Visit note: tracked carrier for the fire-service integrator

The customer fits sensors, water monitors and supply racks for fire brigades and civil protection. They want an unmanned tracked carrier that goes in where crews can't, driven by radio remote or by waypoints. They order project by project, about ten a year.

What it must do:
- Carry 150 kg on top. Their modules have an 800 x 1,200 mm base and take 24 V at up to 8 A, plus Ethernet.
- Reach 12 km/h, climb 40 per cent laden, run 10 hours and cover 80 km on a charge.
- Work in tunnels and halls, so no exhaust.
- Cross rubble with 40 mm stones without losing its footing.
- Weigh 300 kg empty; their trailer and ramps are rated for that class.
- Stay within 950 mm wide, 2,000 mm long and 600 mm high without a module, with at least 150 mm under the belly.
- Live outdoors in rain, mud and hose spray: IP65.
- Travel lashed at four points with its module on, good for 0.8 g of braking.
- Stop when the radio link drops, from the remote, and from the vehicle itself.
- Be freed for towing when it is dead, by one person in gloves and without tools. They were firm on this; a crew once had to abandon a machine with locked tracks.

Money: build cost of 45,000 euros each, and no more than 10,000 euros of tooling for the whole series.

Our side: we are a small builder of special vehicles, with machining, sheet metal, welding, assembly and electrical work in house. The usual subcontractors do castings, forgings, mouldings, gears, printing, heat treatment, coating and circuit boards.

The designer's answer:

**What 450 kg asks of each track**

Laden, the carrier weighs 450 x 9.81 = 4.41 kN. On a 40 per cent slope 1.64 kN pulls it back, and I allow 8 per cent of the load on the ground for drag in soft soil, 0.33 kN. Each track then pulls 0.98 kN. A 16-notch sprocket at 48.5 mm pitch has a pitch radius of 124.3 mm, so it needs 122 N m.

Turning on the spot costs more. With 1,011 mm of track on the ground, tracks 704 mm apart and friction of 0.7, scrubbing takes about 1.1 kN per side. With drag, each sprocket needs about 160 N m for a short time.

On a crest the two middle bogies carry everything, 2.2 kN each. That is the highest upright load I reckon with; shocks come on top.

**Energy without exhaust**

Ten hours at a mean 660 W is 6.6 kWh. Lead-acid at about 35 Wh/kg would weigh 190 kg, nearly two thirds of the vehicle. A 51.2 V, 130 Ah lithium pack holds 6.66 kWh in 52 kg. It lies low at the front, where it balances the drives at the rear.

**Two motors end to end**

One sprocket turn moves the track 776 mm, so 12 km/h needs 257.7 rpm. With 20:1 reduction a bought 3 kW gear motor would just miss that, at 5,150 / 20 = 257.5 rpm. So it has 19:1 and turns 5,150 / 19 = 271 rpm. It gives 8 x 19 x 0.93 = 141 N m rated and 247 N m peak. Its spring brake holds 12 x 19 = 228 N m.

Motors side by side with chains would suit a narrower bay, but add four sprockets and two chains to tension in the wet. In line, each unit is 288 mm long, and the two tails stand 14 mm apart on the sprocket axis.

Hung on the reducer's shaft, the sprocket would load it 57 mm ahead of its face with up to 2 x 2.0 = 4.0 kN, taking both runs at the pull of peak torque. Instead a hollow 42CrMo4 spindle carries the sprocket on two 6208 bearings, one each side of the track's centre. Bending at the start of its 40 mm journal is 4.0 kN x 25.5 mm over 4,980 mm3, or 20 MPa. The half shaft inside carries torque only: 247 N m in its 20.5 mm neck gives 146 MPa in shear. Neck and hexagon are induction hardened, because torque reverses in every skid turn.

**Letting a dead vehicle roll**

Declutching at the motor would still drag the reducer. Here the hub cap has a 138 mm bar across it and sits on an M125 x 2 thread. Six and a quarter turns draw it out 12.5 mm, and the half shaft's hexagon leaves the drive flange. Nothing comes off. A freed track has no brake, so the crew must chock the vehicle first. Each vehicle is to come with two chocks strapped to a rigid tow bar, as a rope can't brake it; neither is in the model yet. They don't ride on the vehicle; whoever fetches it brings them.

**Tracks we buy, sprockets we cut**

Our own links would need moulds for body and pad. At 148 links a vehicle and ten vehicles a year, those would swallow the tooling money. So the track is bought complete: 74 nylon links with rubber pads, stainless pins and centre horns. A one-piece rubber belt has no joint to open in the field; this one closes with a pin.

The sprocket follows the bought pitch. Two laser-cut rings of 450 HB steel take the pin ends and bolt to an aluminium drum, so only the rings are replaced when worn.

**Rubble under rigid axles**

Fixed wheels would leave the track hanging on one stone. Sprung arms follow the ground best, but need twelve springs and arms. Three rocking bogies a side halve each bump at the pivot and need no springs. With axles 183 mm apart and 15 degrees of swing, one wheel can stand 183 x sin 15 = 47 mm above its partner. The price is a hard ride at 12 km/h.

Each bogie hangs from a folded outrigger on four M12 bolts and two dowels. The crest load pushes up 88 mm out from the pad, 194 N m, which puts about 0.6 kN on each lower bolt. In a turn on level ground an end bogie carries 740 N and takes 0.7 times that sideways at the ground, which raises the bolt load to about 0.8 kN.

**Keeping tension without pumping**

An M12 screw moves the idler 15 mm forward and 25 mm back. Between it and the idler, two nested springs are caged at 3.4 kN. Braking pulls each run with 228 / 0.1243 = 1.83 kN, and the lower run leaves the idler at about 52 degrees, so about 3.1 kN comes along the ram. By that sum the idler just stands still under the brake, and gives up to 10 mm to a stone; spring tolerance and the track's own tension must still be reckoned in. Peak torque in reverse brings 3.3 kN, so near the preload that the idler may creep then.

**A light tub that ends up straight**

Steel at half the thickness would weigh 7.85 / (2 x 2.68) = 1.5 times as much, about 30 kg more on a 65 kg hull. So the tub is 5052-H32, with a 5 mm floor and 8 mm sides, laser cut, folded and welded. Castings would need patterns that ten a year cannot repay.

Welding pulls the tub out of line. Pads and bay walls therefore carry 1 mm of spare metal, which is milled off afterwards together with the dowel holes and drive seats. Wheels, hubs and housings are turned or milled from bar and tube. Tyres are TPU moulded on the wheels; two simple tools serve 36 tyres a vehicle.

**A deck that is also the lid**

Eight stainless studs screw into steel M10 inserts in a 15 mm deck frame. They hold the hatches down and locate the module's feet. Feet at least 25 mm high clear handles and hinges. With a module on, the hatches stay shut, fuses included.

**Current, cables and stopping**

Two motors at 125 A peak take all of the 250 A main fuse, and the converters up to 15 A more; its time curve must be checked against that. Two contactors in series feed both controllers. A safety relay drops them and the brake supply on the rear stop button, Halt on the nose, the remote's stop, a lost link or an open hatch.

Downhill at full speed on hard ground, the laden 477 kg would give up to 1.74 kN x 3.5 m/s = 6.1 kW, which must go somewhere. Two brake resistors take 2.2 kW each for 30 s in the vented drive bay, up to 1.7 kW too little. On descents steeper than 27 per cent the controllers therefore hold the vehicle to 4.4 / 1.74 = 2.5 m/s, or 9 km/h; after the 30 s they slow it further.

The bay is wet, so every cable through the rear bulkhead has its own gland. Runs along the walls pass through grommets in the cross frames. No cable crosses a moving joint.

**Building and servicing**

Weld, machine and coat the tub. Fit glands and panel units. On each side, bolt on the outriggers and the bench-built bogies, then slide motor, half shaft and spindle in from the side as a cartridge and mount the sprocket. Add the slack tensioner, wrap and pin the track, then tension it. Lower in the power plate, electronics tray and battery, test with the tracks off the ground, and close up.

**Check against the brief**

- Payload 150 kg: to be tested. The supports are worked out for 450 kg laden, not the 477 kg it comes to, and must be reworked for that and for shocks. Base 800 x 1,200: fits only with end feet whose bores lie 21 mm past its frame, because the end studs are 1,242 mm apart. Ask the buyer whether their frames can take such feet; otherwise the end studs must move.
- 24 V at 8 A and Ethernet: met, on a 10 A fuse; the 15 A converter keeps 7 A for the vehicle. That power shortens the running time.
- Empty mass 300 kg: missed. Hull 65, panels 15, running gear 112, drives 69, battery 52 and electrics 14 add up to an estimated 327 kg.
- 12 km/h: not shown. The motors' top speed gives 271 x 0.776 x 60 / 1,000 = 12.6 km/h, but what they reach laden on a low battery is still to be worked out.
- 40 per cent: open; at the heavier 477 kg it takes 130 of 141 N m, too close for an assumed drag. Measure that drag; if torque runs short, the motors must be stronger.
- 10 hours: missed with the module's 8 A, at 6,656 / (660 + 192) = 7.8 hours. Without it, to be tested: the pack lasts 10.1 hours at a mean 660 W, with nothing in reserve.
- 80 km: missed on soft ground. At 8 per cent drag, 477 kg gets 64 km at most. Reaching 80 km needs less than 300 N overall, to be tested on firm ground.
- No exhaust: met.
- Remote and waypoints: receiver, computer and satellite navigation are fitted, but no driving software is shown. Tunnels and halls block satellites, so another position sensor must be added.
- 40 mm stones: to be tested. One wheel of a bogie can stand 47 mm above its partner, but even one stone under a middle bogie takes load off its neighbours; work out the grip that leaves.
- Size: met, 850 wide (865 with both hub caps drawn out), 1,812 long over guard and lashing ears, 519 high over handles. Belly: met, 180 mm.
- IP65: to be tested.
- Lashing at 0.8 g: missed. At 477 kg each of two loaded points takes 1.9 kN, a little above the 1.8 kN they are worked out for; slanting straps add to that, and welding softens the metal there.
- Stops: provided; stopping distance to be tested.
- Towing without tools: missed on a slope, where the held torque grips the hexagon. On the level no tool is needed, but the hand force is to be tested.
- Build cost and tooling: not costed, which must be done before release. Bought track, folded sheet and the lack of casting patterns serve them.

One tight spot remains: with the tensioner fully forward, the track clears the fender's tip by only 3 mm. That tip must slope down less steeply; cutting it back would gain little.

**Next steps**

None of these is in the model yet; all of them hold up its release.

1. Work out a tool-free outside hand release for the motor brakes, so the chocked vehicle settles and slackens the hexagons: its hand force, and a sealed way out of the motors' tail covers, which stand only 14 mm apart.
2. Recalculate lashing bosses and ears for 477 kg, slanting straps, softened metal and the usual margin; thicken them if they fall short.
3. Save 27 kg and whatever steps 1 and 2 add, hull and running gear first; until then, no trailer or ramp rated for 300 kg may carry it, and with its module on, never. Ask the buyer which trailer will carry it laden.
4. Ask the buyer: accept 7.8 hours and at most 64 km on soft ground, or a larger pack, whose 8 kg per kWh must be saved elsewhere too? Ten hours at 852 W take 8.5 kWh, 28 per cent more than now, and room for that is still to be found.

design.py (build123d, millimetres) builds the pieces and their assembly, and ends with product, the parts list, where each made piece names the folder of its shop programs. Its other words: bodies: what moves as one, the first standing still; joins: how the copies of a body hold; joints: a tree, each at 0 in the pose drawn; stops: copies that meet at the end of a range; couples: gears, screws, belts and cables; followers: pushed along until they touch; rolls: how it runs on the floor; springs: their two ends; cables: drawn only; order: each copy with the way it comes from, and how far; show: about six seconds of the product at work; along: threaded on before the wire is fixed; carries: the load of its use; yearly: how many are made in a year; spec: the ratings, loads, sizes and flows of such a product; drives: what moves each axis; tools: tool points with their payload. Part 1 of 4:

FILE: design.py
"""Tracked unmanned ground vehicle, 300 kg class. x across, y toward the sprockets, z up; the origin lies under the middle bogies."""

import math
from contextlib import contextmanager

from build123d import *


# Hull: a welded aluminium tub
HULL_X, HULL_FRONT, HULL_REAR = 245, -750, 550
BELLY_Z, CHIN_Y, CHIN_Z = 180, -530, 234
SIDE_T, SKIN_T, SKIN_R = 8, 5, 8
HULL_IN = HULL_X - SIDE_T
FLOOR_Z = BELLY_Z + SKIN_T
FRAME_X, FRAME_Z, FRAME_T = 240, 472.5, 15  # the deck frame under the hatches
FRAME_TOP = FRAME_Z + FRAME_T
OPENING_X, OPENINGS = 195, ((-690, -150), (-35, 505))
RIB_H, POST_W, CONDUIT_D, CONDUIT_Z = 28, 40, 22, (300, 400)  # cross frames and their cable holes
CONDUIT_X = HULL_IN - POST_W / 2
CONDUITS_USED = [(1, 0, 1), (1, 1, 1), (1, 2, 1), (-1, 2, 1)]  # side, station, height
BEARER_W, BEARER_H, BEARER_L, BEARER_X = 20, 35, 400, 174
BATTERY_BEARERS, PLATE_BEARERS = (-495, -325), (78, 380)
BEARER_TOP = FLOOR_Z + BEARER_H
NOSE_WINDOW = (330, 172, 363)  # width, height, height of its middle
SIDE_BOND, FRONT_BONDS = (-738, 452), [(k * 210, 452) for k in (1, -1)]  # M5 bonding screws at the front corners

# Hatches and their fittings
DECK_Z, HATCH_T, HATCH_R, HATCH_LIP = 494.5, 3, 5, 17
SEAM_Y, SEAM_GAP = -95, 2
STUD_X, STUD_H, STUD_SHOULDER = 214, 14.5, 13
STUD_WASHER, STUD_LIFT = (STUD_SHOULDER - 0.5, 20, 1.5), 1.2  # rubber, squeezed 20 %
STUD_THREAD, INSERT_D, INSERT_L = 12, 14, 14  # M6 in each stud's pin; steel M10 inserts in the deck frame
FRONT_STUDS = [(k * STUD_X, y) for y in (-711, SEAM_Y - 31) for k in (1, -1)]
REAR_STUDS = [(k * STUD_X, y) for y in (SEAM_Y + 31, 531) for k in (1, -1)]
HINGE_X, HINGE_W, HINGE_T, HINGE_RISE, HATCH_LEAF, HATCH_LEAF_HOLES = 151, 22, 3.5, 6.5, 52, (19, 38)
HANDLE_PITCH, HANDLE_SPAN, HANDLE_H, HANDLE_D, HANDLE_FOOT = 96, 72, 24, 7, 3.5
FRONT_HANDLES, REAR_HANDLES = [(0, -691, 0), (198, -422, 90)], [(0, 505, 0)]  # x, y, angle
GASKET_T, GASKET_W, GASKET_OFF, GASKET_PAD = 6, 12, 8, 28  # soft foam, squeezed 33 % at the studs and 26 % between them
STIFFENER_T, STIFFENER_H, STIFFENER_INSET = 4, 30, 10  # under the hatches, inside the openings
HATCH_SWITCHES, SWITCH_FACE, SWITCH_GAP = [(0, SEAM_Y - 30), (0, SEAM_Y + 30)], 1.5, 1.5
CLINCH = {4: (5.4, 7.9), 5: (6.4, 8.7)}  # hole and body of self-clinching nuts

# Fenders
FENDER_IN, FENDER_OUT, FENDER_Z, FENDER_T, FENDER_R, FENDER_LIP = 254, 425, 481, 2, 3, 22
FENDER_END, FENDER_SEAM = 723, -58
FRONT_TIP, REAR_TIP = (58, 38), (68, 30)  # length, angle
FENDER_SCREW_X, FENDER_BRACKETS = (282, 395), (-675, 615)
FENDER_LEAF, FENDER_LEAF_HOLES, SEAM_SCREW = 75, (24, 56), 46
FENDER_WASHER = (5.3, 10, 1)
NUT_RELIEF = 12  # in the bracket under each nut of a hinge
BRACKET_T, BRACKET_R, BRACKET_W, JOINT_BRACKET_W, BRACKET_Z, BRACKET_END = 5, 7.5, 80, 136, 446, 410

# Nose and guard
NOSE_X, NOSE_FLAT, NOSE_KNEE, NOSE_Y = 199, 124, -808, -920
NOSE_TOP, NOSE_BOTTOM, BROW_ANGLE, JAW_ANGLE = 486, 240, 17, 19
FACET_ANGLE = math.degrees(math.atan2(NOSE_KNEE - NOSE_Y, NOSE_X - NOSE_FLAT))
BEZEL_W, BEZEL_H, BEZEL_T, BEZEL_RIM, BEZEL_Z, BEZEL_PITCH = 57, 92, 8, 7, 363, 71
BEZEL_SCREWS = [(0, k * (BEZEL_H - BEZEL_RIM) / 2) for k in (1, -1)]
BEZEL_EDGE, GRILLE_RECESS, BUTTON_RECESS = 1.5, 5, 4
BEZEL_WINDOW, BEZEL_GASKET_T, BEZEL_LIFT = (40, 70, 6), 1, 0.8  # rubber, squeezed 20 %
GRILLE_SLOT, GRILLE_PITCH, GRILLE_COUNT = (4.2, 6.6), (7.4, 9.3), (5, 8)
BUTTON_PITCH, LED_PITCH = 21, 13
INDICATOR_AT, INDICATOR_W, INDICATOR_T, WEDGE_FROM, WEDGE_FACE, WEDGE_H = 71, 54, 3, -19, 19, 76
INDICATOR_SCREWS, INDICATOR_LEAD, LEAD_HOLE = [(-2, 27), (-2, -27)], (-6, 0), 10
BOSS_D, BOSS_L, BOSS_Z, BOSS_THREAD = 22, HULL_X - NOSE_X, 475, 20
BOSS_GROOVES, BOSS_GROOVE = (5, BOSS_L - 6), (1, 0.5)  # width, depth
GUARD_D, GUARD_WALL, GUARD_R, GUARD_Z = 20, 2, 30, (298, 432)
GUARD_X, GUARD_KNEE, GUARD_FLAT, GUARD_Y, PLUG_HEAD, PLUG_L = 224, -816, 138, -947, 4, 18
SEALING_WASHER = (10.7, 16, 1.5)  # under the guard's screws
GUARD_POSTS = [(k * x, y, angle) for k in (1, -1) for x, y, angle in ((119, GUARD_Y, 0), (GUARD_X, -803, 90))]

# Drive bay
BAY_X, BAY_T, BAY_FLOOR, BAY_END, BAY_CHAMFER, BAY_WALL_TOP = 168, 14, 190, 805, 60, 358
EAR_END, EAR_TOP, EAR_EYE, EAR_EYE_D = 855, 331, (828, 305), 22  # to lash, lift and tow by; the ears stand 11 behind the stop button
COVER_X, COVER_Z, COVER_T, COVER_R, COVER_SKIRT, COVER_LIP = 171, 487, 2, 125, 335, 42
VENT_Y, VENT_PITCH, VENT_HOLE, VENT_ROWS = 584, (11.2, 12), 7.5, (21, 23, 25, 27, 25, 23, 21, 19)
COVER_SCREW_X, COVER_FRONT_Z, COVER_REAR_Z, COVER_GAP = 110, 456, 346, 5  # it slides onto two pins, and two screws hold it
TIE_T, TIE_TOP, TIE_Y, TONGUE_X, TONGUE_END = 8, 440, (730, 760), 35, 790
ANTENNA_Y, COVER_WINDOW_X, COVER_WINDOW = 765, 40, (22, 70)  # the antenna looks up through the cover's roll, between these angles
RESISTORS, RESISTOR_HOLES = [(k * 80, 652) for k in (1, -1)], [(a * 58, b * 72) for a in (1, -1) for b in (1, -1)]  # on the bay's floor
DRAIN_D, DRAINS = 16, [(x, 566) for x in (-120, -40, 40, 120)] + [(0, y) for y in (600, 660, 720)]  # they let air in too
BUTTON_Z, KEY_SWITCH_X = 298, -90  # on the rear face
BAY_IN = BAY_X - BAY_T

# Track: hinged links, whose pin ends the sprocket rings drive
TRACK_X, PITCH, LINKS = 352, 48.5, 74
KNUCKLE_R, LINK_W, KNUCKLE_CUTS, KNUCKLE_GAP = 8, 120, (15, 45), 0.5
PIN_D, PIN_L = 8, 144
PAD_BASE, PAD_TIP, PAD_H, PAD_EDGE = (140, 33), (132, 20), 26, 5
HORN_BASE, HORN_TIP, HORN_H = (15, 26), (10.5, 13), 32

# Wheels and bogies
STATIONS = (-414, 0, 414)
WHEEL_D, WHEEL_W, WHEEL_GAP, RIM_D, SPOKES, SPOKE_ANGLE, WHEEL_WALL, BOSS_OD = 145, 35, 20, 129, 9, 5, 4, 56
HUB_D, HUB_HALF, BEARING_OUT = 48, WHEEL_W + WHEEL_GAP / 2, 43
WHEEL_BEARING = (20, 42, 12)  # 6004
SNAP_RING, SNAP_GROOVE_W, SNAP_LAND = (46.8, 2.3, 1.5), 1.6, 1.6  # groove, width and thickness of an SW 48 shaft snap ring
SNAP_RECESS = (53, 3.4)  # in each wheel's boss, wide enough for the ring as it passes the hub's end
AXLE_D, AXLE_PILOT = WHEEL_BEARING[0], 3
AXLE_Z = PAD_H + KNUCKLE_R + WHEEL_D / 2
BOGIE_ARM, BOGIE_DROP, BOGIE_SWING = 91.5, 63, 15
PIVOT_Z = AXLE_Z + BOGIE_DROP
PLATE_IN, PLATE_T, APEX_R, TOE_R, POCKET_DEPTH = 55, 10, 21, 17, 4
PIVOT_D, LOBES, LOBE_D, LOBE_L, LOBE_R, FLUTE_R = 25, 6, 21, 9, 2.2, 2.6  # lobes and flutes take stock cutters
BUSH = (25, 32, 25, 39, 3.5)  # bore, outside, length, flange and its thickness
HANGER_T, HANGER_TOP, HANGER_R, HANGER_SCREW = 15, 76, 23, 23
HANGER_OUT = PLATE_IN - BUSH[4] - 0.5
STOP_FROM, STOP_LAND, STOP_RELIEF, STOP_SCREW_X, STOP_SCREW_Y = 279, (22, 38), 1.5, (289, 307), 25  # the land counts along the bogie's arm
PIVOT_O_RING, PIVOT_GROOVE = (22, 2), (48.5, 51.2)  # in the mouth of each bush, squeezed 25 %
ROLLER_Z = 362

# Outriggers
PAD_T, BACK_T, BACK_W, BACK_Z = 19, 8, 280, (190, 406)
FACING = 1  # comes off the pads and the bay walls once the hull is welded
BACK_X = HULL_X + PAD_T + BACK_T
BACK_BOLTS = [(k * 119, z) for k in (1, -1) for z in (242, 386)]
DOWELS, DOWEL_D, DOWEL_L, DOWEL_IN = [(k * 90, 390) for k in (1, -1)], 8, 16, 9
TROUGH_T, TROUGH_R, TROUGH_Z, TROUGH_HALF, TROUGH_ANGLE, TROUGH_END = 6, 9, 197, 42, 60, 404
WALL_TOE, WALL_HIGH, WALL_LOW, WALL_LIP = (385, 32), (284, 180), (284, 66), 18  # x, and length up the slope
WALL_HOLE_D, WALL_HOLE_AT = 20, (20, 86)
WALL_SHORT = (321, 125)  # clear of the sprocket

# Idler and tensioner; places along it count from the idler's axle
IDLER_Y, IDLER_Z, IDLER_D, IDLER_RIM, TENSIONER_TILT = -677, 346, 170, 156, 4.5
TENSIONER_BACK, TENSIONER_FORWARD = 25, 15  # the adjuster's travel; fully forward, the track clears the fender's tip by 3
RECOIL = 10  # the springs' stroke, for a stone under the track
FORK_H, BRIDGE_AT, BRIDGE_T, RAM_SCREW = 90, 100, 15, 11
RAM_D, RAM_BORE, RAM_FROM, RAM_FLOOR, RAM_TO = 50, 42, 112, 130, 272
TUBE_D, TUBE_SEAT, TUBE_FROM, TUBE_TO = 62, 60, 150, 296.5
RING_AT, RING_T, RING_D, RING_SCREW, RING_FOOT, RING_EDGE = 240, 24, 84, 50, 20, 2
BLOCK_AT, BLOCK_L, BLOCK_H, BLOCK_FACE, BLOCK_TOP, BLOCK_NOTCH, BLOCK_R = 318, 62, 70, 36, 76, 32, 4
BLOCK_FLOOR = RAM_TO + TENSIONER_BACK  # the ram lands here with the adjuster right out
BLOCK_SCREWS = [(BLOCK_AT + a * 14, b * 24) for a in (1, -1) for b in (1, -1)]
SKID_T, SKID_SCREWS = 6, [(BLOCK_AT + k * 21, 66) for k in (-1, 0, 1)]
SKID_X = BLOCK_FACE - SKID_T - 2
ADJUSTER_L, ADJUSTER_THREAD = 120, 24
# Two nested springs are caged in the ram with 3.4 kN (5 kN at their stop). The brake's 228 N m put 3.1 kN on the idler, so it stands still; the adjuster alone sets the track's tension.
OUTER_SPRING, INNER_SPRING = (40, 8, 10, 147), (23, 4.5, 20, 158)  # outside, wire, active coils, free length; wound to opposite hands
SEAT_AT, SEAT_T = 258, 8
RAM_CIRCLIP, RAM_GROOVE_W = (44.5, 1.75), 1.85  # groove and thickness of DIN 472 42 x 1.75
REACH = TRACK_X - BACK_X

# Sprocket and final drive; places along it are x
SPROCKET_Y, SPROCKET_Z, TEETH = 686, 319, 16
PITCH_R = PITCH / 2 / math.sin(math.pi / TEETH)
TOOTH_D, TOOTH_T, TOOTH_BORE, TOOTH_SCREWS = 257, 8, 186, (206, 10)  # the teeth stay 1.4 under the track's pads
DRUM_HALF, DRUM_D, DRUM_BODY, DRUM_WAIST, DISH_D = 62, 220, 196, 152, 180
DRUM_FLOORS = (317, 381)
HOUSING_D, HOUSING_FLANGE, HOUSING_END, HOUSING_SCREWS = 184, 226, 298, (204, 8)
HOUSING_PILOT, HOUSING_ROOM, HOUSING_BORE, HOUSING_WALL = 176, 168, 140, 26
SPINDLE_FLANGE, SPINDLE_FACE, SPINDLE_END, SPINDLE_SCREWS = 176, 314, 388, (156, 8)
DRIVE_BEARING, DRIVE_BEARINGS_AT, SEAL = (40, 80, 18), (326.5, 358), (60, 80, 8)  # 6208
TAB_WASHER_T, TAB_SLOT = 1.25, (7, 13)  # MB 8 to DIN 5406, and the slot for its tongue
REDUCER_FACE, REDUCER_PILOT, REDUCER_SCREWS, RATIO = 295, 80, (102, 6), 19
REDUCER_L, MOTOR_L, TAIL_L = 105, 123, 60
SHAFT_D, SHAFT_FROM, SHAFT_HEX, HEX_FROM, KEY, KEY_AT = 25, 230, 21, 391.5, (8, 7, 50), 260
STEM_D, STEM_CIRCLIP, FREE_TRAVEL = 12, (11.5, 1), 12.5  # DIN 471 12 x 1; drawn out so far, the half shaft runs free
FLANGE_D, FLANGE_PITCH, FLANGE_FACE, FLANGE_SCREWS = 125, 2, 403, (102, 6)  # M125 x 2 for the hub cap
CAP_D, CAP_T, BAR_L, BAR_T, BAR_ANGLE = 135, 4, 138, 10, -42
CAP_RELIEF, BAR_SCREWS = 4, [(k * 48, 0) for k in (1, -1)]
POWER_SOCKET_X, SIGNAL_SOCKET_X, POWER_PLUG_TURN = 122, 84, 60  # on top of each motor
MOTOR_PORT, FEEDBACK_PORT, RESISTOR_PORT, SWITCH_PORT, AERIAL_PORT = (32, 418), (84, 350), (80, 262), (48, 365), (12, 368)  # x and z of each pair of glands
BULKHEAD = {  # thread and places of what passes the rear bulkhead; each cable has a gland of its own
    "Power gland": (32, [(k * MOTOR_PORT[0], MOTOR_PORT[1]) for k in (1, -1)]),
    "Signal gland": (20, [(k * x, z) for x, z in (FEEDBACK_PORT, RESISTOR_PORT, SWITCH_PORT) for k in (1, -1)]),
    "Aerial gland": (12, [(k * AERIAL_PORT[0], AERIAL_PORT[1]) for k in (1, -1)]),
    "Charging socket": (25, [(203, 450)]), "Payload socket": (25, [(-203, 450)]), "Pressure vent": (20, [(100, 410)]),
}

# Rubber grommets: hole, bore, panel, flange and its thickness
COVER_GROMMET, TRAY_GROMMET, FRAME_GROMMET = (12, 8, COVER_T, 15, 2), (15, 8, 3, 18, 2), (CONDUIT_D, 16, SIDE_T, 26, 2)

# Battery and electrics
BATTERY, BATTERY_Y, TRAY_T, TRAY_R = (320, 480, 230), sum(BATTERY_BEARERS) / 2, 3, 5
POWER_PLATE, POWER_PLATE_Y = (380, 500, 6), 240
POWER_Z = BEARER_TOP + POWER_PLATE[2]
MOUNT_D, MOUNT_H, MOUNTS = 20, 20, [(k * 162, y) for k in (1, -1) for y in (105, 285)]
SHELF_X, SHELF_FOOT, SHELF_Y, SHELF_Z = 140, 178, (85, 305), 345  # it leaves the fuses and the isolator uncovered
RAIL_AT, RAIL_L, SHELF_PORTS = (68, 133), 110, [(x, 196) for x in (36, 58, 80, 102)]
BOARD, BOARD_AT, STANDOFF_H, STANDOFF_HOLE = (110, 80, 1.6), (70, 256), 7, 4.2
BOARD_HOLES = [(a * 50, b * 35) for a in (1, -1) for b in (1, -1)]
FOOT_T = 4
POWER_UNITS = {  # places, screw holes about each place, thread
    "Motor controller": ([(82, 385), (-82, 385)], [(a * 60, b * 85) for a in (1, -1) for b in (1, -1)], 5),
    "Contactor": ([(0, 135), (-90, 225)], [(35, 0), (-35, 0)], 5),
    "Main fuse": ([(-135, 20)], [(43, 0), (-43, 0)], 5),
    "Isolator": ([(0, 35)], [(a * 40, b * 26) for a in (1, -1) for b in (1, -1)], 5),
    "Branch fuse block": ([(140, 20)], [(40, 0), (-40, 0)], 5),
    "Precharge resistor": ([(-90, 275)], [(30, 0), (-30, 0)], 4),
    "Bus bar": ([(88, 104)], [(43, 0), (-43, 0)], 5),
    "Converter 24 V": ([(88, 248)], [(42, 0), (-42, 0)], 4),
    "Converter 12 V": ([(88, 170)], [(42, 0), (-42, 0)], 4),
}
SHELF_UNITS = {
    "Computer": ([(-62, 248)], [(a * 62, b * 40) for a in (1, -1) for b in (1, -1)], 4),
    "Radio receiver": ([(-92, 143)], [(0, 34), (0, -34)], 4),
    "Inertial unit": ([(-25, 143)], [(0, 30), (0, -30)], 4),
}
RAIL_SCREWS = [(RAIL_AT[0] + k * 48, RAIL_AT[1]) for k in (1, -1)]

# Metric screws
COARSE = {3: 0.5, 4: 0.7, 5: 0.8, 6: 1, 8: 1.25, 10: 1.5, 12: 1.75, 16: 2, 20: 2.5}
CLEAR = {3: 3.4, 4: 4.5, 5: 5.5, 6: 6.6, 8: 9, 10: 11, 12: 13.5}
CAP_HEAD = {3: 5.5, 4: 7, 5: 8.5, 6: 10, 8: 13, 10: 16}
HEXAGON = {12: (18, 7.5), 16: (24, 10)}
COUNTERBORE = (14, 8.5)  # for M8 cap screws
LEAD_IN = 0.6
EDGE_BREAK = 0.3  # on the cut edges that a hand meets; small pieces are tumbled instead

UP, DOWN = (Align.CENTER, Align.CENTER, Align.MIN), (Align.CENTER, Align.CENTER, Align.MAX)


def sin(degrees):
    return math.sin(math.radians(degrees))


def cos(degrees):
    return math.cos(math.radians(degrees))


def tan(degrees):
    return math.tan(math.radians(degrees))


def circle_of(diameter, count, start=0):
    return [(diameter / 2 * cos(start + 360 * i / count), diameter / 2 * sin(start + 360 * i / count)) for i in range(count)]


def level(z, facing=1):
    return Plane((0, 0, z), x_dir=(1, 0, 0), z_dir=(0, 0, facing))


def outline(points, on=Plane.XY):
    """A polygon; a corner's third number is its radius."""
    with BuildSketch() as sketch:
        Polygon(*[p[:2] for p in points], align=None)
        for x, y, radius in [p for p in points if len(p) > 2]:
            fillet(sketch.vertices().sort_by_distance((x, y, 0))[0], radius)
    return on * sketch.sketch


def oblong(width, height, radius, at=(0, 0), on=Plane.XY):
    return outline([(at[0] + a * width / 2, at[1] + b * height / 2, *[radius][:bool(radius)]) for a, b in ((-1, -1), (1, -1), (1, 1), (-1, 1))], on)


def half_section(*points):
    """Radius and height round the half section of a turned piece; a corner's third number is its chamfer."""
    corners = []
    for before, (r, z, *cut), after in zip(points[-1:] + points[:-1], points, points[1:] + points[:1]):
        here = Vector(r, z)
        corners += [tuple(here + (Vector(*other[:2]) - here).normalized() * cut[0])[:2] for other in (before, after)] if cut else [(r, z)]
    return outline(corners, Plane.XZ)


def ring(bore, outside, length, edge=0.3):
    return half_section((bore / 2, 0, edge), (outside / 2, 0, edge), (outside / 2, length, edge), (bore / 2, length, edge))


def folded(points, thickness, radius, on=Plane.XY):
    """The section of a folded strip, whose metal lies left of the points; a corner's third number is its own inside radius."""
    ways = [(Vector(*b[:2]) - Vector(*a[:2])).normalized() for a, b in zip(points, points[1:])]
    right, left = [], []
    for point, before, after in zip(points, ways[:1] + ways, ways + ways[-1:]):
        mitre = Vector(0, 0, 1).cross(before + after) * (thickness / (1 + before.dot(after)))
        turn, inside = before.cross(after).Z, point[2] if len(point) > 2 else radius
        radii = ([], []) if abs(turn) < 1e-9 else ([inside + thickness], [inside]) if turn > 0 else ([inside], [inside + thickness])
        right.append((*point[:2], *radii[0]))
        left.append((point[0] + mitre.X, point[1] + mitre.Y, *radii[1]))
    return outline(right + left[::-1], on)


def panel(on, points, thickness):
    extrude(outline(points, on), thickness, dir=on.z_dir)


def fold(on, start, end, angle, thickness, radius):
    """Adds a bend on the left of a panel's edge, upward if the angle is positive. Gives the plane of the next panel, with x along that edge."""
    a, b = on.from_local_coords(start), on.from_local_coords(end)
    edge, centre = Plane(a, x_dir=b - a, z_dir=on.z_dir), thickness + radius if angle > 0 else -radius
    section = oblong((b - a).length, thickness, 0, ((b - a).length / 2, thickness / 2), Plane(edge.location * Rot(90, 0, 0)))
    revolve(section, Axis(edge.from_local_coords((0, 0, centre)), edge.x_dir * math.copysign(1, angle)), abs(angle))
    return Plane(edge.location * Pos(0, 0, centre) * Rot(angle, 0, 0) * Pos(0, 0, -centre))


def cut(sketch, depth, on=Plane.XY):
    extrude(on * sketch, depth, dir=-on.z_dir, mode=Mode.SUBTRACT)


def holes(on, spots, diameter, depth):
    with Locations(*[on.location * Pos(*spot) for spot in spots]):
        Cylinder(diameter / 2, depth, align=DOWN, mode=Mode.SUBTRACT)


def tapped(on, spots, thread, depth):
    """Blind threads, drilled two pitches deeper."""
    holes(on, spots, thread, depth)
    holes(on, spots, round(thread - COARSE[thread] + 0.01, 1), depth + 2 * COARSE[thread])


def countersunk(on, spots, thread, depth):
    holes(on, spots, CLEAR[thread], depth)
    with Locations(*[on.location * Pos(*spot) for spot in spots]):
        Cone(thread / 2, 1.12 * thread, 0.62 * thread, align=DOWN, mode=Mode.SUBTRACT)


def counterbored(on, spots, depth):
    holes(on, spots, CLEAR[8], depth)
    holes(on, spots, *COUNTERBORE)


def block(size, at=(0, 0, 0), mode=Mode.ADD):
    with Locations(at):
        Box(*size, align=UP, mode=mode)


def pegs(spots, diameter, height, on=Plane.XY):
    with Locations(*[on.location * Pos(*spot) for spot in spots]):
        Cylinder(diameter / 2, height, align=UP)


def hexagon(flats, z, height, mode=Mode.ADD):
    extrude(outline(circle_of(flats / cos(30), 6), level(z)), height, dir=(0, 0, 1), mode=mode)


CENTRE = [(0, 0)]


# Hull

HULL_LINE = [(HULL_FRONT, FRAME_Z), (HULL_FRONT, CHIN_Z), (CHIN_Y, BELLY_Z), (HULL_REAR, BELLY_Z), (HULL_REAR, FRAME_Z)]
FRONT_FACE = Plane((0, HULL_FRONT, 0), x_dir=(1, 0, 0), z_dir=(0, -1, 0))  # x, z
REAR_FACE = Plane((0, HULL_REAR, 0), x_dir=(-1, 0, 0), z_dir=(0, 1, 0))  # -x, z
GUARD_FEET = [(k * GUARD_X, z) for k in (1, -1) for z in GUARD_Z]
COVER_PINS = [(k * COVER_SCREW_X, COVER_FRONT_Z) for k in (1, -1)]
COVER_REAR_SCREWS = [(k * COVER_SCREW_X, COVER_REAR_Z) for k in (1, -1)]
BRACKET_STATIONS = [(y, BRACKET_W) for y in FENDER_BRACKETS] + [(FENDER_SEAM, JOINT_BRACKET_W)]


def bracket_screws(width, y=0):
    return [(y + k * width / 4, BRACKET_Z) for k in (1, -1)]


def make_hull_floor():
    with BuildPart() as floor:
        extrude(folded(HULL_LINE, SKIN_T, SKIN_R, Plane.YZ), HULL_IN, both=True)
        cut(oblong(*NOSE_WINDOW[:2], 20, (0, NOSE_WINDOW[2])), SKIN_T, FRONT_FACE)
        holes(FRONT_FACE, GUARD_FEET, CLEAR[10], SKIN_T)
        holes(FRONT_FACE, FRONT_BONDS, 5, SKIN_T)
        for size, spots in BULKHEAD.values():
            holes(REAR_FACE, [(-x, z) for x, z in spots], size + 0.3, SKIN_T)
    return floor.part


def make_hull_side():
    """Drawn as y, z. The arm at the rear carries the last fender bracket."""
    arm_end, corner = FENDER_BRACKETS[1] + BRACKET_W / 2 + 4, SKIN_R + SKIN_T
    arm = [(HULL_REAR, BRACKET_Z - 50, 8), (arm_end, BRACKET_Z - 20, 6), (arm_end, BRACKET_Z + 14, 6), (HULL_REAR, BRACKET_Z + 14, 4)]
    with BuildPart() as side:
        panel(Plane.XY, [HULL_LINE[0], *[(*p, corner) for p in HULL_LINE[1:4]], *arm, HULL_LINE[4]], SIDE_T)
        holes(level(SIDE_T), [p for y, width in BRACKET_STATIONS for p in bracket_screws(width, y)], 6, SIDE_T)
        holes(level(SIDE_T), [SIDE_BOND], 5, SIDE_T)
    return side.part


def make_cross_frame():
    """Drawn as x, z; one stands behind each pair of outriggers"""
    half = [(HULL_IN - 10, FLOOR_Z), (HULL_IN, FLOOR_Z + 10), (HULL_IN, FRAME_Z - 10), (HULL_IN - 10, FRAME_Z), (HULL_IN - POST_W, FRAME_Z), (HULL_IN - POST_W, FLOOR_Z + RIB_H, 5)]
    with BuildPart() as frame:
        panel(Plane.XY, half + [(-x, *rest) for x, *rest in half[::-1]], SIDE_T)
        holes(level(SIDE_T), [(k * CONDUIT_X, z) for k in (1, -1) for z in CONDUIT_Z], CONDUIT_D, SIDE_T)
    return frame.part


def make_deck_frame():
    with BuildPart() as frame:
        extrude(oblong(2 * FRAME_X, HULL_REAR - HULL_FRONT, 0, (0, (HULL_FRONT + HULL_REAR) / 2)), FRAME_T)
        for front, rear in OPENINGS:
            cut(oblong(2 * OPENING_X, rear - front, 8, (0, (front + rear) / 2)), FRAME_T, level(FRAME_T))
        holes(level(FRAME_T), FRONT_STUDS + REAR_STUDS, INSERT_D, FRAME_T)  # M14 x 1.5 for the inserts of the payload's hard points
        holes(level(FRAME_T), HATCH_SWITCHES, 12, FRAME_T)
    return frame.part


def make_floor_bearer():
    with BuildPart() as bearer:
        Box(BEARER_L, BEARER_W, BEARER_H, align=UP)
        tapped(level(BEARER_H), [(k * BEARER_X, 0) for k in (1, -1)], 8, 20)
    return bearer.part


# Nose

SKIN_OUT = SKIN_R + SKIN_T
FRONT_HALF = NOSE_FLAT - SKIN_OUT * tan(FACET_ANGLE / 2)
KNEE_SETBACK = SKIN_OUT * tan((90 - FACET_ANGLE) / 2)
NOSE_FACE = Plane((0, NOSE_Y, 0), x_dir=(1, 0, 0), z_dir=(0, -1, 0))  # x, z
FACET = Plane((NOSE_FLAT, NOSE_Y, 0), x_dir=(cos(FACET_ANGLE), sin(FACET_ANGLE), 0), z_dir=(sin(FACET_ANGLE), -cos(FACET_ANGLE), 0))
INDICATOR = Plane(FACET.location * Pos(INDICATOR_AT, BEZEL_Z))
BEZELS = [Plane(NOSE_FACE.location * Pos(k * BEZEL_PITCH, BEZEL_Z)) for k in (-1, 0, 1)]


def nose_room(y):
    """The heights between chin and top, at y."""
    ahead = max(NOSE_KNEE + KNEE_SETBACK - y, 0)
    return NOSE_BOTTOM + SKIN_T + ahead * tan(JAW_ANGLE), NOSE_TOP - SKIN_T - ahead * tan(BROW_ANGLE)


def make_nose_wall():
    facet = (NOSE_X - NOSE_FLAT) / cos(FACET_ANGLE) - (NOSE_FLAT - FRONT_HALF) - KNEE_SETBACK
    side = HULL_FRONT - NOSE_KNEE - KNEE_SETBACK
    (low, high), (knee_low, knee_high), (side_low, side_high) = (nose_room(y) for y in (NOSE_Y, NOSE_KNEE - KNEE_SETBACK * sin(FACET_ANGLE), HULL_FRONT))
    with BuildPart() as wall:
        front = NOSE_FACE.offset(-SKIN_T)
        panel(front, [(0, low), (FRONT_HALF, low), (FRONT_HALF, high), (0, high)], SKIN_T)
        on = fold(front, (FRONT_HALF, high), (FRONT_HALF, low), -FACET_ANGLE, SKIN_T, SKIN_R)
        panel(on, [(0, 0), (high - low, 0), (high - knee_low, facet), (high - knee_high, facet)], SKIN_T)
        on = fold(on, (high - knee_high, facet), (high - knee_low, facet), FACET_ANGLE - 90, SKIN_T, SKIN_R)
        top, bottom = knee_high - side_high, knee_high - side_low
        panel(on, [(0, 0), (knee_high - knee_low, 0), (bottom, 8), (bottom, side), (top, side), (top, 8)], SKIN_T)
        mirror(about=Plane.YZ)
        for bezel in BEZELS:
            cut(oblong(*BEZEL_WINDOW), SKIN_T, bezel)
            holes(bezel, BEZEL_SCREWS, CLEAR[3], SKIN_T)
        holes(INDICATOR, INDICATOR_SCREWS, CLEAR[3], SKIN_T)
        holes(INDICATOR, [INDICATOR_LEAD], LEAD_HOLE, SKIN_T)
    return wall.part


def nose_lid(z, angle):
    """The plate that shuts the nose above (angle below zero) or beneath."""
    flat = HULL_FRONT - NOSE_KNEE - KNEE_SETBACK - SKIN_R * tan(abs(angle) / 2)
    slope = (NOSE_KNEE + KNEE_SETBACK - NOSE_Y - SKIN_T * sin(abs(angle))) / cos(angle) - SKIN_R * tan(abs(angle) / 2)
    inset = NOSE_X - NOSE_FLAT
    with BuildPart() as lid:
        on = Plane((0, HULL_FRONT, z), x_dir=(-1, 0, 0), z_dir=(0, 0, 1))
        panel(on, [(-NOSE_X, 0), (NOSE_X, 0), (NOSE_X, flat), (-NOSE_X, flat)], SKIN_T)
        on = fold(on, (-NOSE_X, flat), (NOSE_X, flat), angle, SKIN_T, SKIN_R)
        panel(on, [(0, 0), (2 * NOSE_X, 0), (2 * NOSE_X, 3), (2 * NOSE_X - inset, slope, SKIN_OUT), (inset, slope, SKIN_OUT), (0, 3)], SKIN_T)
    return lid.part


def make_nose_top():
    return nose_lid(NOSE_TOP - SKIN_T, -BROW_ANGLE)


def make_nose_chin():
    return nose_lid(NOSE_BOTTOM, JAW_ANGLE)


def make_lashing_boss():
    """Ends flush with the hull's side, so that an M8 swivel lashing eye seats and turns; a screw plugs it in use."""
    width, depth = BOSS_GROOVE
    with BuildPart() as boss:
        revolve(half_section((0, 0), (BOSS_D / 2, 0, 0.5), (BOSS_D / 2, BOSS_L, 1.5), (0, BOSS_L)), Axis.Z)
        for z in BOSS_GROOVES:
            revolve(oblong(2 * depth, width, 0, (BOSS_D / 2, z + width / 2), Plane.XZ), Axis.Z, mode=Mode.SUBTRACT)
        tapped(level(BOSS_L), CENTRE, 8, BOSS_THREAD)
    return boss.part


def bezel(recess):
    with BuildPart() as frame:
        extrude(oblong(BEZEL_W, BEZEL_H, 8), BEZEL_T)
        chamfer(frame.edges().group_by(Axis.Z)[-1], BEZEL_EDGE)
        cut(oblong(BEZEL_W - 2 * BEZEL_RIM, BEZEL_H - 2 * BEZEL_RIM, 4), recess, level(BEZEL_T))
        tapped(level(0, -1), BEZEL_SCREWS, 3, 6)
    return frame.part


def make_lamp_grille():
    with BuildPart() as grille:
        add(bezel(GRILLE_RECESS))
        slot = extrude(oblong(*GRILLE_SLOT, 1.6), BEZEL_T, mode=Mode.PRIVATE)
        with GridLocations(*GRILLE_PITCH, *GRILLE_COUNT):
            add(slot, mode=Mode.SUBTRACT)
    return grille.part


def make_button_plate():
    with BuildPart() as plate:
        add(bezel(BUTTON_RECESS))
        holes(level(BEZEL_T), CENTRE, 22.3, BEZEL_T)  # standard cut-out for 22 mm operators
    return plate.part


def make_bezel_gasket():
    with BuildPart() as seal:
        extrude(oblong(BEZEL_W, BEZEL_H, 8), BEZEL_GASKET_T)
        cut(oblong(*BEZEL_WINDOW), BEZEL_GASKET_T, level(BEZEL_GASKET_T))
        holes(level(BEZEL_GASKET_T), BEZEL_SCREWS, CLEAR[3], BEZEL_GASKET_T)
    return seal.part


def make_indicator_gasket():
    with BuildPart() as seal:
        extrude(oblong(INDICATOR_W, BEZEL_H, 6), BEZEL_GASKET_T)
        cut(oblong(18, 40, 6, INDICATOR_LEAD), BEZEL_GASKET_T, level(BEZEL_GASKET_T))
        holes(level(BEZEL_GASKET_T), INDICATOR_SCREWS, CLEAR[3], BEZEL_GASKET_T)
    return seal.part


WEDGE_RUN = WEDGE_FACE / cos(FACET_ANGLE)
WEDGE_TIP = (WEDGE_FROM + WEDGE_FACE * cos(FACET_ANGLE), INDICATOR_T + WEDGE_FACE * sin(FACET_ANGLE))
LAMP_FACE = Plane(((WEDGE_TIP[0] + WEDGE_FROM) / 2, 0, (WEDGE_TIP[1] + INDICATOR_T) / 2), x_dir=(cos(FACET_ANGLE), 0, sin(FACET_ANGLE)), z_dir=(-sin(FACET_ANGLE), 0, cos(FACET_ANGLE)))
WEDGE_BACK = Plane((WEDGE_TIP[0], 0, WEDGE_TIP[1]), x_dir=(sin(FACET_ANGLE), 0, -cos(FACET_ANGLE)), z_dir=(cos(FACET_ANGLE), 0, sin(FACET_ANGLE)))
LED_BAR, WEDGE_SEAM, WEDGE_NICKS = (13, 68, 4), 1, (10, 20)


def make_indicator_housing():
    """Its wedge turns the five lamps from the slanted facet to the front."""
    middle = (WEDGE_FROM + WEDGE_RUN / 2, 0)
    with BuildPart() as housing:
        extrude(oblong(INDICATOR_W, BEZEL_H, 6), INDICATOR_T)
        cut(oblong(WEDGE_RUN + 2 * WEDGE_SEAM, WEDGE_H + 2 * WEDGE_SEAM, 1, middle) - oblong(WEDGE_RUN, WEDGE_H, 0, middle), WEDGE_SEAM / 2, level(INDICATOR_T))
        extrude(outline([(WEDGE_FROM, INDICATOR_T), (WEDGE_FROM + WEDGE_RUN, INDICATOR_T), WEDGE_TIP], Plane.XZ), WEDGE_H / 2, both=True)
        for along in WEDGE_NICKS:
            cut(oblong(4, 4, 0, (along, WEDGE_H / 2)), 1, WEDGE_BACK)
        cut(oblong(LED_BAR[0] + 0.4, LED_BAR[1] + 0.4, 2), LED_BAR[2] - 1, LAMP_FACE)
        holes(level(0, -1), [INDICATOR_LEAD], 8, 9)
        holes(LAMP_FACE, CENTRE, 7, 9)
        holes(level(0, -1), INDICATOR_SCREWS, 2.3, 9)
    return housing.part


# Guard

GUARD_LINE = [(GUARD_X, HULL_FRONT - PLUG_HEAD), (GUARD_X, GUARD_KNEE), (GUARD_FLAT, GUARD_Y)]
GUARD_LINE += [(-x, y) for x, y in GUARD_LINE[::-1]]
POST_L = GUARD_Z[1] - GUARD_Z[0]
COPE_R, COPE_EAR = GUARD_D / 2 + 0.2, 5


def make_guard_rail():
    with BuildPart() as rail:
        with BuildLine() as path:
            FilletPolyline(*GUARD_LINE, radius=GUARD_R)
        with BuildSketch(Plane(GUARD_LINE[0], z_dir=(0, -1, 0))):
            Circle(GUARD_D / 2)
            Circle(GUARD_D / 2 - GUARD_WALL, mode=Mode.SUBTRACT)
        sweep(path=path.line)
    return rail.part


def make_guard_post():
    """Lies along x, coped at both ends for rails that run along z."""
    with BuildPart() as post:
        with BuildSketch(Plane.YZ.offset(COPE_EAR)):
            Circle(GUARD_D / 2)
            Circle(GUARD_D / 2 - GUARD_WALL, mode=Mode.SUBTRACT)
        extrude(amount=POST_L - 2 * COPE_EAR)
        holes(level(GUARD_D / 2), [(0, 0), (POST_L, 0)], 2 * COPE_R, GUARD_D)
    return post.part


def make_guard_plug():
    bore = GUARD_D / 2 - GUARD_WALL - 0.1
    with BuildPart() as plug:
        revolve(half_section((5, 0), (GUARD_D / 2, 0, 0.3), (GUARD_D / 2, PLUG_HEAD), (bore, PLUG_HEAD), (bore, PLUG_L, 0.8), (5, PLUG_L)), Axis.Z)
    return plug.part


# Drive bay

BAY_LINE = [(HULL_REAR, BAY_FLOOR), (BAY_END - BAY_CHAMFER, BAY_FLOOR), (BAY_END, BAY_FLOOR + BAY_CHAMFER), (BAY_END, BAY_WALL_TOP)]
BAY_FACE = Plane((0, BAY_END, 0), x_dir=(-1, 0, 0), z_dir=(0, 1, 0))  # -x, z
DRIVE_AXIS = (SPROCKET_Y, SPROCKET_Z)


def make_bay_wall():
    """Drawn as y, z about the sprocket's axis. Its lower edge runs on into the lashing ear."""
    top = COVER_Z - COVER_T
    ear = [(EAR_END, BAY_FLOOR + BAY_CHAMFER + EAR_END - BAY_END, 22), (EAR_END, EAR_TOP, 20), (BAY_END, EAR_TOP, 3)]
    edge = [BAY_LINE[0], (*BAY_LINE[1], SKIN_OUT), *ear, (BAY_END, top, COVER_R - COVER_T), (HULL_REAR + 8, top), (HULL_REAR, top - 8)]
    with BuildPart() as wall:
        panel(Plane.XY, [(y - SPROCKET_Y, z - SPROCKET_Z, *radius) for y, z, *radius in edge], BAY_T)
        holes(level(BAY_T), CENTRE, HOUSING_PILOT, BAY_T)
        holes(level(BAY_T), [(EAR_EYE[0] - SPROCKET_Y, EAR_EYE[1] - SPROCKET_Z)], EAR_EYE_D, BAY_T)
        holes(level(BAY_T), circle_of(*HOUSING_SCREWS, 22.5), 8, BAY_T)
    return wall.part


def make_bay_floor():
    with BuildPart() as floor:
        extrude(folded(BAY_LINE, SKIN_T, SKIN_R, Plane.YZ), BAY_IN, both=True)
        holes(level(BAY_FLOOR + SKIN_T), DRAINS, DRAIN_D, SKIN_T)
        holes(level(BAY_FLOOR + SKIN_T), unit_screws(RESISTORS, RESISTOR_HOLES), 5, SKIN_T)
        holes(BAY_FACE, [(0, BUTTON_Z), (-KEY_SWITCH_X, BUTTON_Z)], 22.3, SKIN_T)  # standard cut-outs for 22 mm operators
        cut(oblong(3.2, 4, 0, (-KEY_SWITCH_X, BUTTON_Z + 11)), SKIN_T, BAY_FACE)
        holes(BAY_FACE, COVER_REAR_SCREWS, 5, SKIN_T)
    return floor.part


def make_bay_tie():
    """Ties the bay walls, and carries the antenna on its tongue."""
    half = [(BAY_IN, TIE_Y[0]), (BAY_IN, TIE_Y[1]), (TONGUE_X, TIE_Y[1], 8), (TONGUE_X, TONGUE_END, 15)]
    with BuildPart() as tie:
        panel(Plane.XY, half + [(-x, *rest) for x, *rest in half[::-1]], TIE_T)
        holes(level(TIE_T), [(0, ANTENNA_Y)], 16.3, TIE_T)
    return tie.part


PIN_BASE, COVER_PIN_L = (20, COVER_GAP - COVER_GROMMET[4]), 16


def make_cover_pin():
    """Welded on by its base, so that the bulkhead stays closed"""
    base, pin = PIN_BASE[0] / 2, COVER_GROMMET[1] / 2
    with BuildPart() as peg:
        revolve(half_section((0, 0), (base, 0, 0.3), (base, PIN_BASE[1], 0.3), (pin, PIN_BASE[1]), (pin, COVER_PIN_L, 1.5), (0, COVER_PIN_L)), Axis.Z)
    return peg.part


def make_bay_cover():
    rear, lip = BAY_END + COVER_T, BAY_IN - 10
    start, roll = HULL_REAR + COVER_GAP + FENDER_R + COVER_T, (rear - COVER_R, COVER_Z - COVER_R)
    with BuildPart() as cover:
        extrude(folded([(rear, COVER_SKIRT), (rear, COVER_Z, COVER_R - COVER_T), (start, COVER_Z)], COVER_T, FENDER_R, Plane.YZ), COVER_X, both=True)
        on = fold(level(COVER_Z - COVER_T), (lip, start), (-lip, start), -90, COVER_T, FENDER_R)
        panel(on, [(0, 0), (2 * lip, 0), (2 * lip, COVER_LIP - 5), (0, COVER_LIP - 5)], COVER_T)
        with Locations(*[((i - (count - 1) / 2) * VENT_PITCH[0], VENT_Y + row * VENT_PITCH[1], COVER_Z) for row, count in enumerate(VENT_ROWS) for i in range(count)]):
            Box(VENT_HOLE, VENT_HOLE, 3 * COVER_T, mode=Mode.SUBTRACT)
        extrude(outline([roll, *[(roll[0] + 2 * COVER_R * cos(angle), roll[1] + 2 * COVER_R * sin(angle)) for angle in COVER_WINDOW]], Plane.YZ), COVER_WINDOW_X, both=True, mode=Mode.SUBTRACT)
        holes(REAR_FACE.offset(COVER_GAP + COVER_T), COVER_PINS, COVER_GROMMET[0], COVER_T)
        holes(BAY_FACE.offset(COVER_T), COVER_REAR_SCREWS, CLEAR[5], COVER_T)
    return cover.part


# Hatches

FRONT_HATCH, REAR_HATCH = (HULL_FRONT, SEAM_Y - SEAM_GAP / 2), (SEAM_Y + SEAM_GAP / 2, HULL_REAR)


def hinge_screws(way):
    return [(k * HINGE_X, SEAM_Y + way * y) for k in (1, -1) for y in HATCH_LEAF_HOLES]


def handle_screws(handles):
    return [(x + k * HANDLE_PITCH / 2 * cos(angle), y + k * HANDLE_PITCH / 2 * sin(angle)) for x, y, angle in handles for k in (1, -1)]


def hatch(span, studs, nuts):
    line = [(HULL_X, DECK_Z - HATCH_LIP), (HULL_X, DECK_Z), (-HULL_X, DECK_Z), (-HULL_X, DECK_Z - HATCH_LIP)]
    with BuildPart() as lid:
        extrude(folded(line, HATCH_T, HATCH_R, Plane.XZ.offset(-span[0])), span[1] - span[0], dir=(0, 1, 0))
        holes(level(DECK_Z), studs, STUD_SHOULDER + 1, HATCH_T)
        holes(level(DECK_Z), nuts, CLINCH[5][0], HATCH_T)
    return lid.part


def make_front_hatch():
    return hatch(FRONT_HATCH, FRONT_STUDS, hinge_screws(-1) + handle_screws(FRONT_HANDLES))


def make_rear_hatch():
    return hatch(REAR_HATCH, REAR_STUDS, hinge_screws(1) + handle_screws(REAR_HANDLES))


STIFFENER_X, STIFFENER_Y = OPENING_X - STIFFENER_INSET, (OPENINGS[0][1] - OPENINGS[0][0]) / 2 - STIFFENER_INSET


def stiffener(length):
    """Stitch welded under a hatch, so that it presses its gasket all the way between the studs."""
    with BuildPart() as rib:
        Box(length, STIFFENER_T, STIFFENER_H, align=DOWN)
    return rib.part


def make_hatch_side_rib():
    return stiffener(2 * STIFFENER_Y + STIFFENER_T)


def make_hatch_cross_rib():
    return stiffener(2 * STIFFENER_X - STIFFENER_T)


def gasket(front, rear, studs):
    """A narrow loop round this room, with a pad round each stud."""
    middle, width = (front + rear) / 2, 2 * (OPENING_X + GASKET_OFF)
    with BuildPart() as seal:
        with BuildSketch():
            add(oblong(width + 2 * GASKET_W, rear - front + 2 * GASKET_W, GASKET_W, (0, middle)))
            for x, y in studs:
                corner = front if y < middle else rear
                add(oblong(GASKET_PAD, abs(y - corner) + GASKET_PAD, 10, (x, (y + corner) / 2)))
            add(oblong(width, rear - front, 4, (0, middle)), mode=Mode.SUBTRACT)
        extrude(amount=GASKET_T)
        holes(level(GASKET_T), studs, STUD_SHOULDER, GASKET_T)
    return seal.part


def make_front_gasket():
    return gasket(OPENINGS[0][0] - GASKET_OFF, OPENINGS[0][1], FRONT_STUDS)


def make_rear_gasket():
    return gasket(OPENINGS[1][0], OPENINGS[1][1] + GASKET_OFF, REAR_STUDS)


STUD_Z = DECK_Z + STUD_LIFT
STUD_SEAT, STUD_TIP, STUD_NECK, STUD_COLLAR, STUD_FLATS = FRAME_TOP - STUD_Z, FRAME_Z - STUD_Z, 7.6, (20, 2.5), 17

def make_deck_stud():
    """Its shoulder seats on the deck frame and its collar holds a hatch down. A payload module stands on the collars with feet 25 or more high, clear of hinges and handles.
    The 10 mm pin locates each foot and takes an M6 screw from above, at a quarter of the torque that would loosen the stud."""
    collar, shoulder = STUD_COLLAR[0] / 2, STUD_SHOULDER / 2 - 0.1
    with BuildPart() as stud:
        revolve(half_section((0, STUD_TIP), (5, STUD_TIP, 1), (5, STUD_SEAT - 3), (STUD_NECK / 2, STUD_SEAT - 3), (STUD_NECK / 2, STUD_SEAT), (shoulder, STUD_SEAT), (shoulder, 0),
                             (collar, 0), (collar, STUD_COLLAR[1]), (5, STUD_COLLAR[1]), (5, STUD_H, 0.8), (0, STUD_H)), Axis.Z)
        for k in (1, -1):
            block((4, 2 * collar, STUD_COLLAR[1]), (k * (STUD_FLATS / 2 + 2), 0, 0), Mode.SUBTRACT)
        tapped(level(STUD_H), CENTRE, 6, STUD_THREAD)
    return stud.part


# Fenders: drawn for the +x side, with y counted from the seam toward the tip


def fender_screws(way):
    """The plain screws and the hinge's screws of a front (-1) or rear (1) fender, as x, y."""
    plain = [(x, FENDER_BRACKETS[way > 0]) for x in FENDER_SCREW_X] + [(FENDER_SCREW_X[1], FENDER_SEAM + way * SEAM_SCREW)]
    return plain, [(FENDER_SCREW_X[0], FENDER_SEAM + way * y) for y in FENDER_LEAF_HOLES]


def fender(way, side):
    (tip, angle), bend = REAR_TIP if way > 0 else FRONT_TIP, FENDER_R + FENDER_T
    setback, lip = bend * tan(angle / 2), FENDER_LIP - bend
    inner, end, bracket = FENDER_IN + bend, FENDER_END - way * FENDER_SEAM - setback, way * (FENDER_BRACKETS[way > 0] - FENDER_SEAM)
    width, mitre = FENDER_OUT - inner, FENDER_LIP * tan(angle / 2)
    plain, hinge = ([(x, way * (y - FENDER_SEAM)) for x, y in spots] for spots in fender_screws(way))
    with BuildPart() as wing:
        top = level(FENDER_Z - FENDER_T)
        panel(top, [(inner, SEAM_GAP / 2), (FENDER_OUT, SEAM_GAP / 2), (FENDER_OUT, end), (inner, end)], FENDER_T)
        for a, b, slant in [(JOINT_BRACKET_W / 2 + 3, bracket - BRACKET_W / 2 - 3, 0)] + [(bracket + BRACKET_W / 2 + 3, end - 2, mitre)] * (way > 0):
            on = fold(top, (inner, a), (inner, b), -90, FENDER_T, FENDER_R)
            panel(on, [(0, 0), (b - a, 0), (b - a - slant, lip), (0, lip)], FENDER_T)
        slope = fold(top, (inner, end), (FENDER_OUT, end), -angle, FENDER_T, FENDER_R)
        panel(slope, [(0, 0), (width, 0), (width, tip - setback, 3), (0, tip - setback)], FENDER_T)
        on = fold(slope, (0, 2), (0, tip - setback), -90, FENDER_T, FENDER_R)
        panel(on, [(0, 0), (tip - setback - 2, 0), (tip - setback - 2, lip, 3), (mitre, lip)], FENDER_T)
        holes(level(FENDER_Z), plain, CLEAR[5], FENDER_T)
        holes(level(FENDER_Z), hinge, CLINCH[5][0], FENDER_T)
        if way < 0:
            mirror(about=Plane.XZ, mode=Mode.REPLACE)
        if side < 0:
            mirror(about=Plane.YZ, mode=Mode.REPLACE)
    return wing.part


def make_front_left_fender():
    return fender(-1, 1)


def make_front_right_fender():
    return fender(-1, -1)


def make_rear_left_fender():
    return fender(1, 1)


def make_rear_right_fender():
    return fender(1, -1)


def fender_bracket(width, threads, *scrap):
    top = level(FENDER_Z - FENDER_T)
    with BuildPart() as bracket:
        extrude(folded([(BRACKET_END, top.origin.Z), (HULL_X, top.origin.Z), (HULL_X, BRACKET_Z - 16)], BRACKET_T, BRACKET_R, Plane.XZ), width / 2, both=True)
        holes(Plane.YZ.offset(HULL_X + BRACKET_T), bracket_screws(width), CLEAR[6], BRACKET_T)
        holes(top, threads, 5, BRACKET_T)
        for sketch in scrap:
            cut(sketch, BRACKET_T, top)
    return bracket.part


def make_fender_bracket():
    tapers = [outline([(FENDER_SCREW_X[0], k * BRACKET_W / 2), (BRACKET_END, k * BRACKET_W / 2), (BRACKET_END, k * 14)]) for k in (1, -1)]
    return fender_bracket(BRACKET_W, [(x, 0) for x in FENDER_SCREW_X], *tapers)


def make_fender_joint_bracket():
    """The hinge is screwed to the fenders alone; its nuts lie free in four holes."""
    with BuildSketch() as reliefs:
        with Locations(*[(FENDER_SCREW_X[0], k * y) for k in (1, -1) for y in FENDER_LEAF_HOLES]):
            Circle(NUT_RELIEF / 2)
    return fender_bracket(JOINT_BRACKET_W, [(FENDER_SCREW_X[1], k * SEAM_SCREW) for k in (1, -1)], oblong(80, 70, 10, (345, 0)), reliefs.sketch)


# Trays

BATTERY_SCREWS = [(k * BEARER_X, y) for k in (1, -1) for y in BATTERY_BEARERS]
PLATE_SCREWS = [(k * BEARER_X, y) for k in (1, -1) for y in PLATE_BEARERS]
SHELF_BASE = POWER_Z + MOUNT_H


def unit_screws(places, spots):
    return [(x + a, y + b) for x, y in places for a, b in spots]


SHELF_NUTS = RAIL_SCREWS + [spot for places, spots, _ in SHELF_UNITS.values() for spot in unit_screws(places, spots)]


def make_battery_tray():
    front, rear = (BATTERY_Y + k * (BATTERY[1] / 2 + TRAY_T + TRAY_R + 1) for k in (-1, 1))
    with BuildPart() as tray:
        extrude(folded([(front, BEARER_TOP + 40), (front, BEARER_TOP), (rear, BEARER_TOP), (rear, BEARER_TOP + 40)], TRAY_T, TRAY_R, Plane.YZ), OPENING_X - 6, both=True)
        holes(level(BEARER_TOP + TRAY_T), BATTERY_SCREWS, CLEAR[8], TRAY_T)
    return tray.part


def make_power_plate():
    """Spreads the controllers' heat into the hull."""
    width, length, thickness = POWER_PLATE
    with BuildPart() as plate:
        extrude(oblong(width, length, 10, (0, POWER_PLATE_Y)), thickness)
        holes(level(thickness), PLATE_SCREWS, CLEAR[8], thickness)
        holes(level(thickness), MOUNTS, 6, thickness)
        for places, spots, thread in POWER_UNITS.values():
            holes(level(thickness), unit_screws(places, spots), thread, thickness)
    return plate.part


def make_electronics_tray():
    line = [(SHELF_FOOT, SHELF_BASE + TRAY_T), (SHELF_X, SHELF_BASE + TRAY_T), (SHELF_X, SHELF_Z)]
    top = level(SHELF_Z)
    with BuildPart() as tray:
        extrude(folded(line + [(-x, z) for x, z in line[::-1]], TRAY_T, TRAY_R, Plane.XZ.offset(-SHELF_Y[0])), SHELF_Y[1] - SHELF_Y[0], dir=(0, 1, 0))
        holes(level(SHELF_BASE + TRAY_T), MOUNTS, CLEAR[6], TRAY_T)
        holes(top, SHELF_NUTS, CLINCH[4][0], TRAY_T)
        holes(top, unit_screws([BOARD_AT], BOARD_HOLES), STANDOFF_HOLE, TRAY_T)
        holes(top, SHELF_PORTS, TRAY_GROMMET[0], TRAY_T)
    return tray.part


def make_interface_board():
    with BuildPart() as board:
        extrude(oblong(*BOARD[:2], 0), BOARD[2])
        holes(level(BOARD[2]), BOARD_HOLES, 3.2, BOARD[2])
    return board.part


# Track, bought by its pitch, width and number of links. A link lies with x across, y from its own pin to the next, and z toward the wheels.

LINK_BODY = PITCH / 2 - KNUCKLE_R - 0.6
TIGHT_KNUCKLES = [(-LINK_W / 2, -KNUCKLE_CUTS[1]), (-KNUCKLE_CUTS[0], KNUCKLE_CUTS[0]), (KNUCKLE_CUTS[1], LINK_W / 2)]
FREE_KNUCKLES = [tuple(sorted((k * (KNUCKLE_CUTS[0] + KNUCKLE_GAP), k * (KNUCKLE_CUTS[1] - KNUCKLE_GAP)))) for k in (-1, 1)]


def track_link():
    """Three knuckles and the pin at one end and two knuckles at the other, a guide horn above and a rubber pad beneath."""
    reach = PITCH / 2 + KNUCKLE_R + 1
    with BuildPart() as link:
        with BuildSketch():
            Rectangle(LINK_W, 2 * LINK_BODY)
            for way, knuckles in ((-1, TIGHT_KNUCKLES), (1, FREE_KNUCKLES)):
                for left, right in knuckles:
                    with Locations(((left + right) / 2, way * reach / 2)):
                        Rectangle(right - left, reach)
        extrude(amount=KNUCKLE_R, both=True)
        with BuildSketch(Plane.YZ):
            SlotCenterToCenter(PITCH, 2 * KNUCKLE_R)
        extrude(amount=LINK_W, both=True, mode=Mode.INTERSECT)
        loft([oblong(*HORN_BASE, 0, on=level(KNUCKLE_R)), oblong(*HORN_TIP, 0, on=level(KNUCKLE_R + HORN_H))])
        section = [(PAD_BASE[1] / 2, -KNUCKLE_R), (PAD_BASE[1] / 2, -KNUCKLE_R - PAD_EDGE), (PAD_TIP[1] / 2, -PAD_H)]
        loft([oblong(width, 2 * y, 0, on=level(z)) for width, (y, z) in zip((PAD_BASE[0], PAD_BASE[0], PAD_TIP[0]), section)], ruled=True)
        pegs([(-PITCH / 2, 0)], PIN_D, PIN_L, Plane.YZ.offset(-PIN_L / 2))
    return link.part


def track_pins():
    """The pins as y, z, from the front of the lower run on; pulled taut, each hinge takes up the same share of its play."""
    rolling = WHEEL_D / 2 + KNUCKLE_R + 0.02
    corner = complex(STATIONS[-1] + BOGIE_ARM, AXLE_Z)
    idler_r = math.hypot(IDLER_D / 2 + KNUCKLE_R + 0.05, PITCH / 2)

    def toward(pin, centre, radius):
        way = (centre - pin) / abs(centre - pin)
        lean = min(radius / abs(centre - pin), 1)
        return way * complex(math.sqrt(1 - lean**2), -lean)

    def onto(pin, centre, radius, step):
        """The direction to the next pin on a pitch circle, or on the way to it."""
        distance = abs(centre - pin)
        if distance**2 - radius**2 > step**2:
            return toward(pin, centre, radius)
        along = (step**2 + distance**2 - radius**2) / (2 * step * distance)
        return (centre - pin) / distance * complex(along, -math.sqrt(1 - along**2))

    def laid(step):
        half = round(corner.real / PITCH + 0.5)
        pins = [complex(i * step, PAD_H) for i in range(-half, half + 1)]
        pins.append(pins[-1] + step * toward(pins[-1], corner, rolling))
        last = -pins[-1].conjugate()
        courses = [lambda p: onto(p, complex(*DRIVE_AXIS), PITCH_R, PITCH),
                   *[lambda p, y=y: toward(p, complex(y, ROLLER_Z), rolling) for y in STATIONS[:0:-1]],
                   lambda p: onto(p, complex(IDLER_Y, IDLER_Z), idler_r, step), lambda p: (last - p) / abs(last - p)]
        stage = 0
        while len(pins) < LINKS - 1:
            pin = pins[-1]
            while stage + 1 < len(courses) and (courses[stage + 1](pin) / courses[stage](pin)).imag < 0 < (courses[stage + 1](pin) / courses[stage](pin)).real:
                stage += 1
            pins.append(pin + courses[stage](pin) * (step if stage else PITCH))
        return pins + [last]

    short, long = PITCH - 0.3, PITCH + 0.3
    for _ in range(30):
        step = (short + long) / 2
        pins = laid(step)
        short, long = (step, long) if abs(pins[-1] - pins[-2]) > step else (short, step)
    return [(pin.real, pin.imag) for pin in pins]
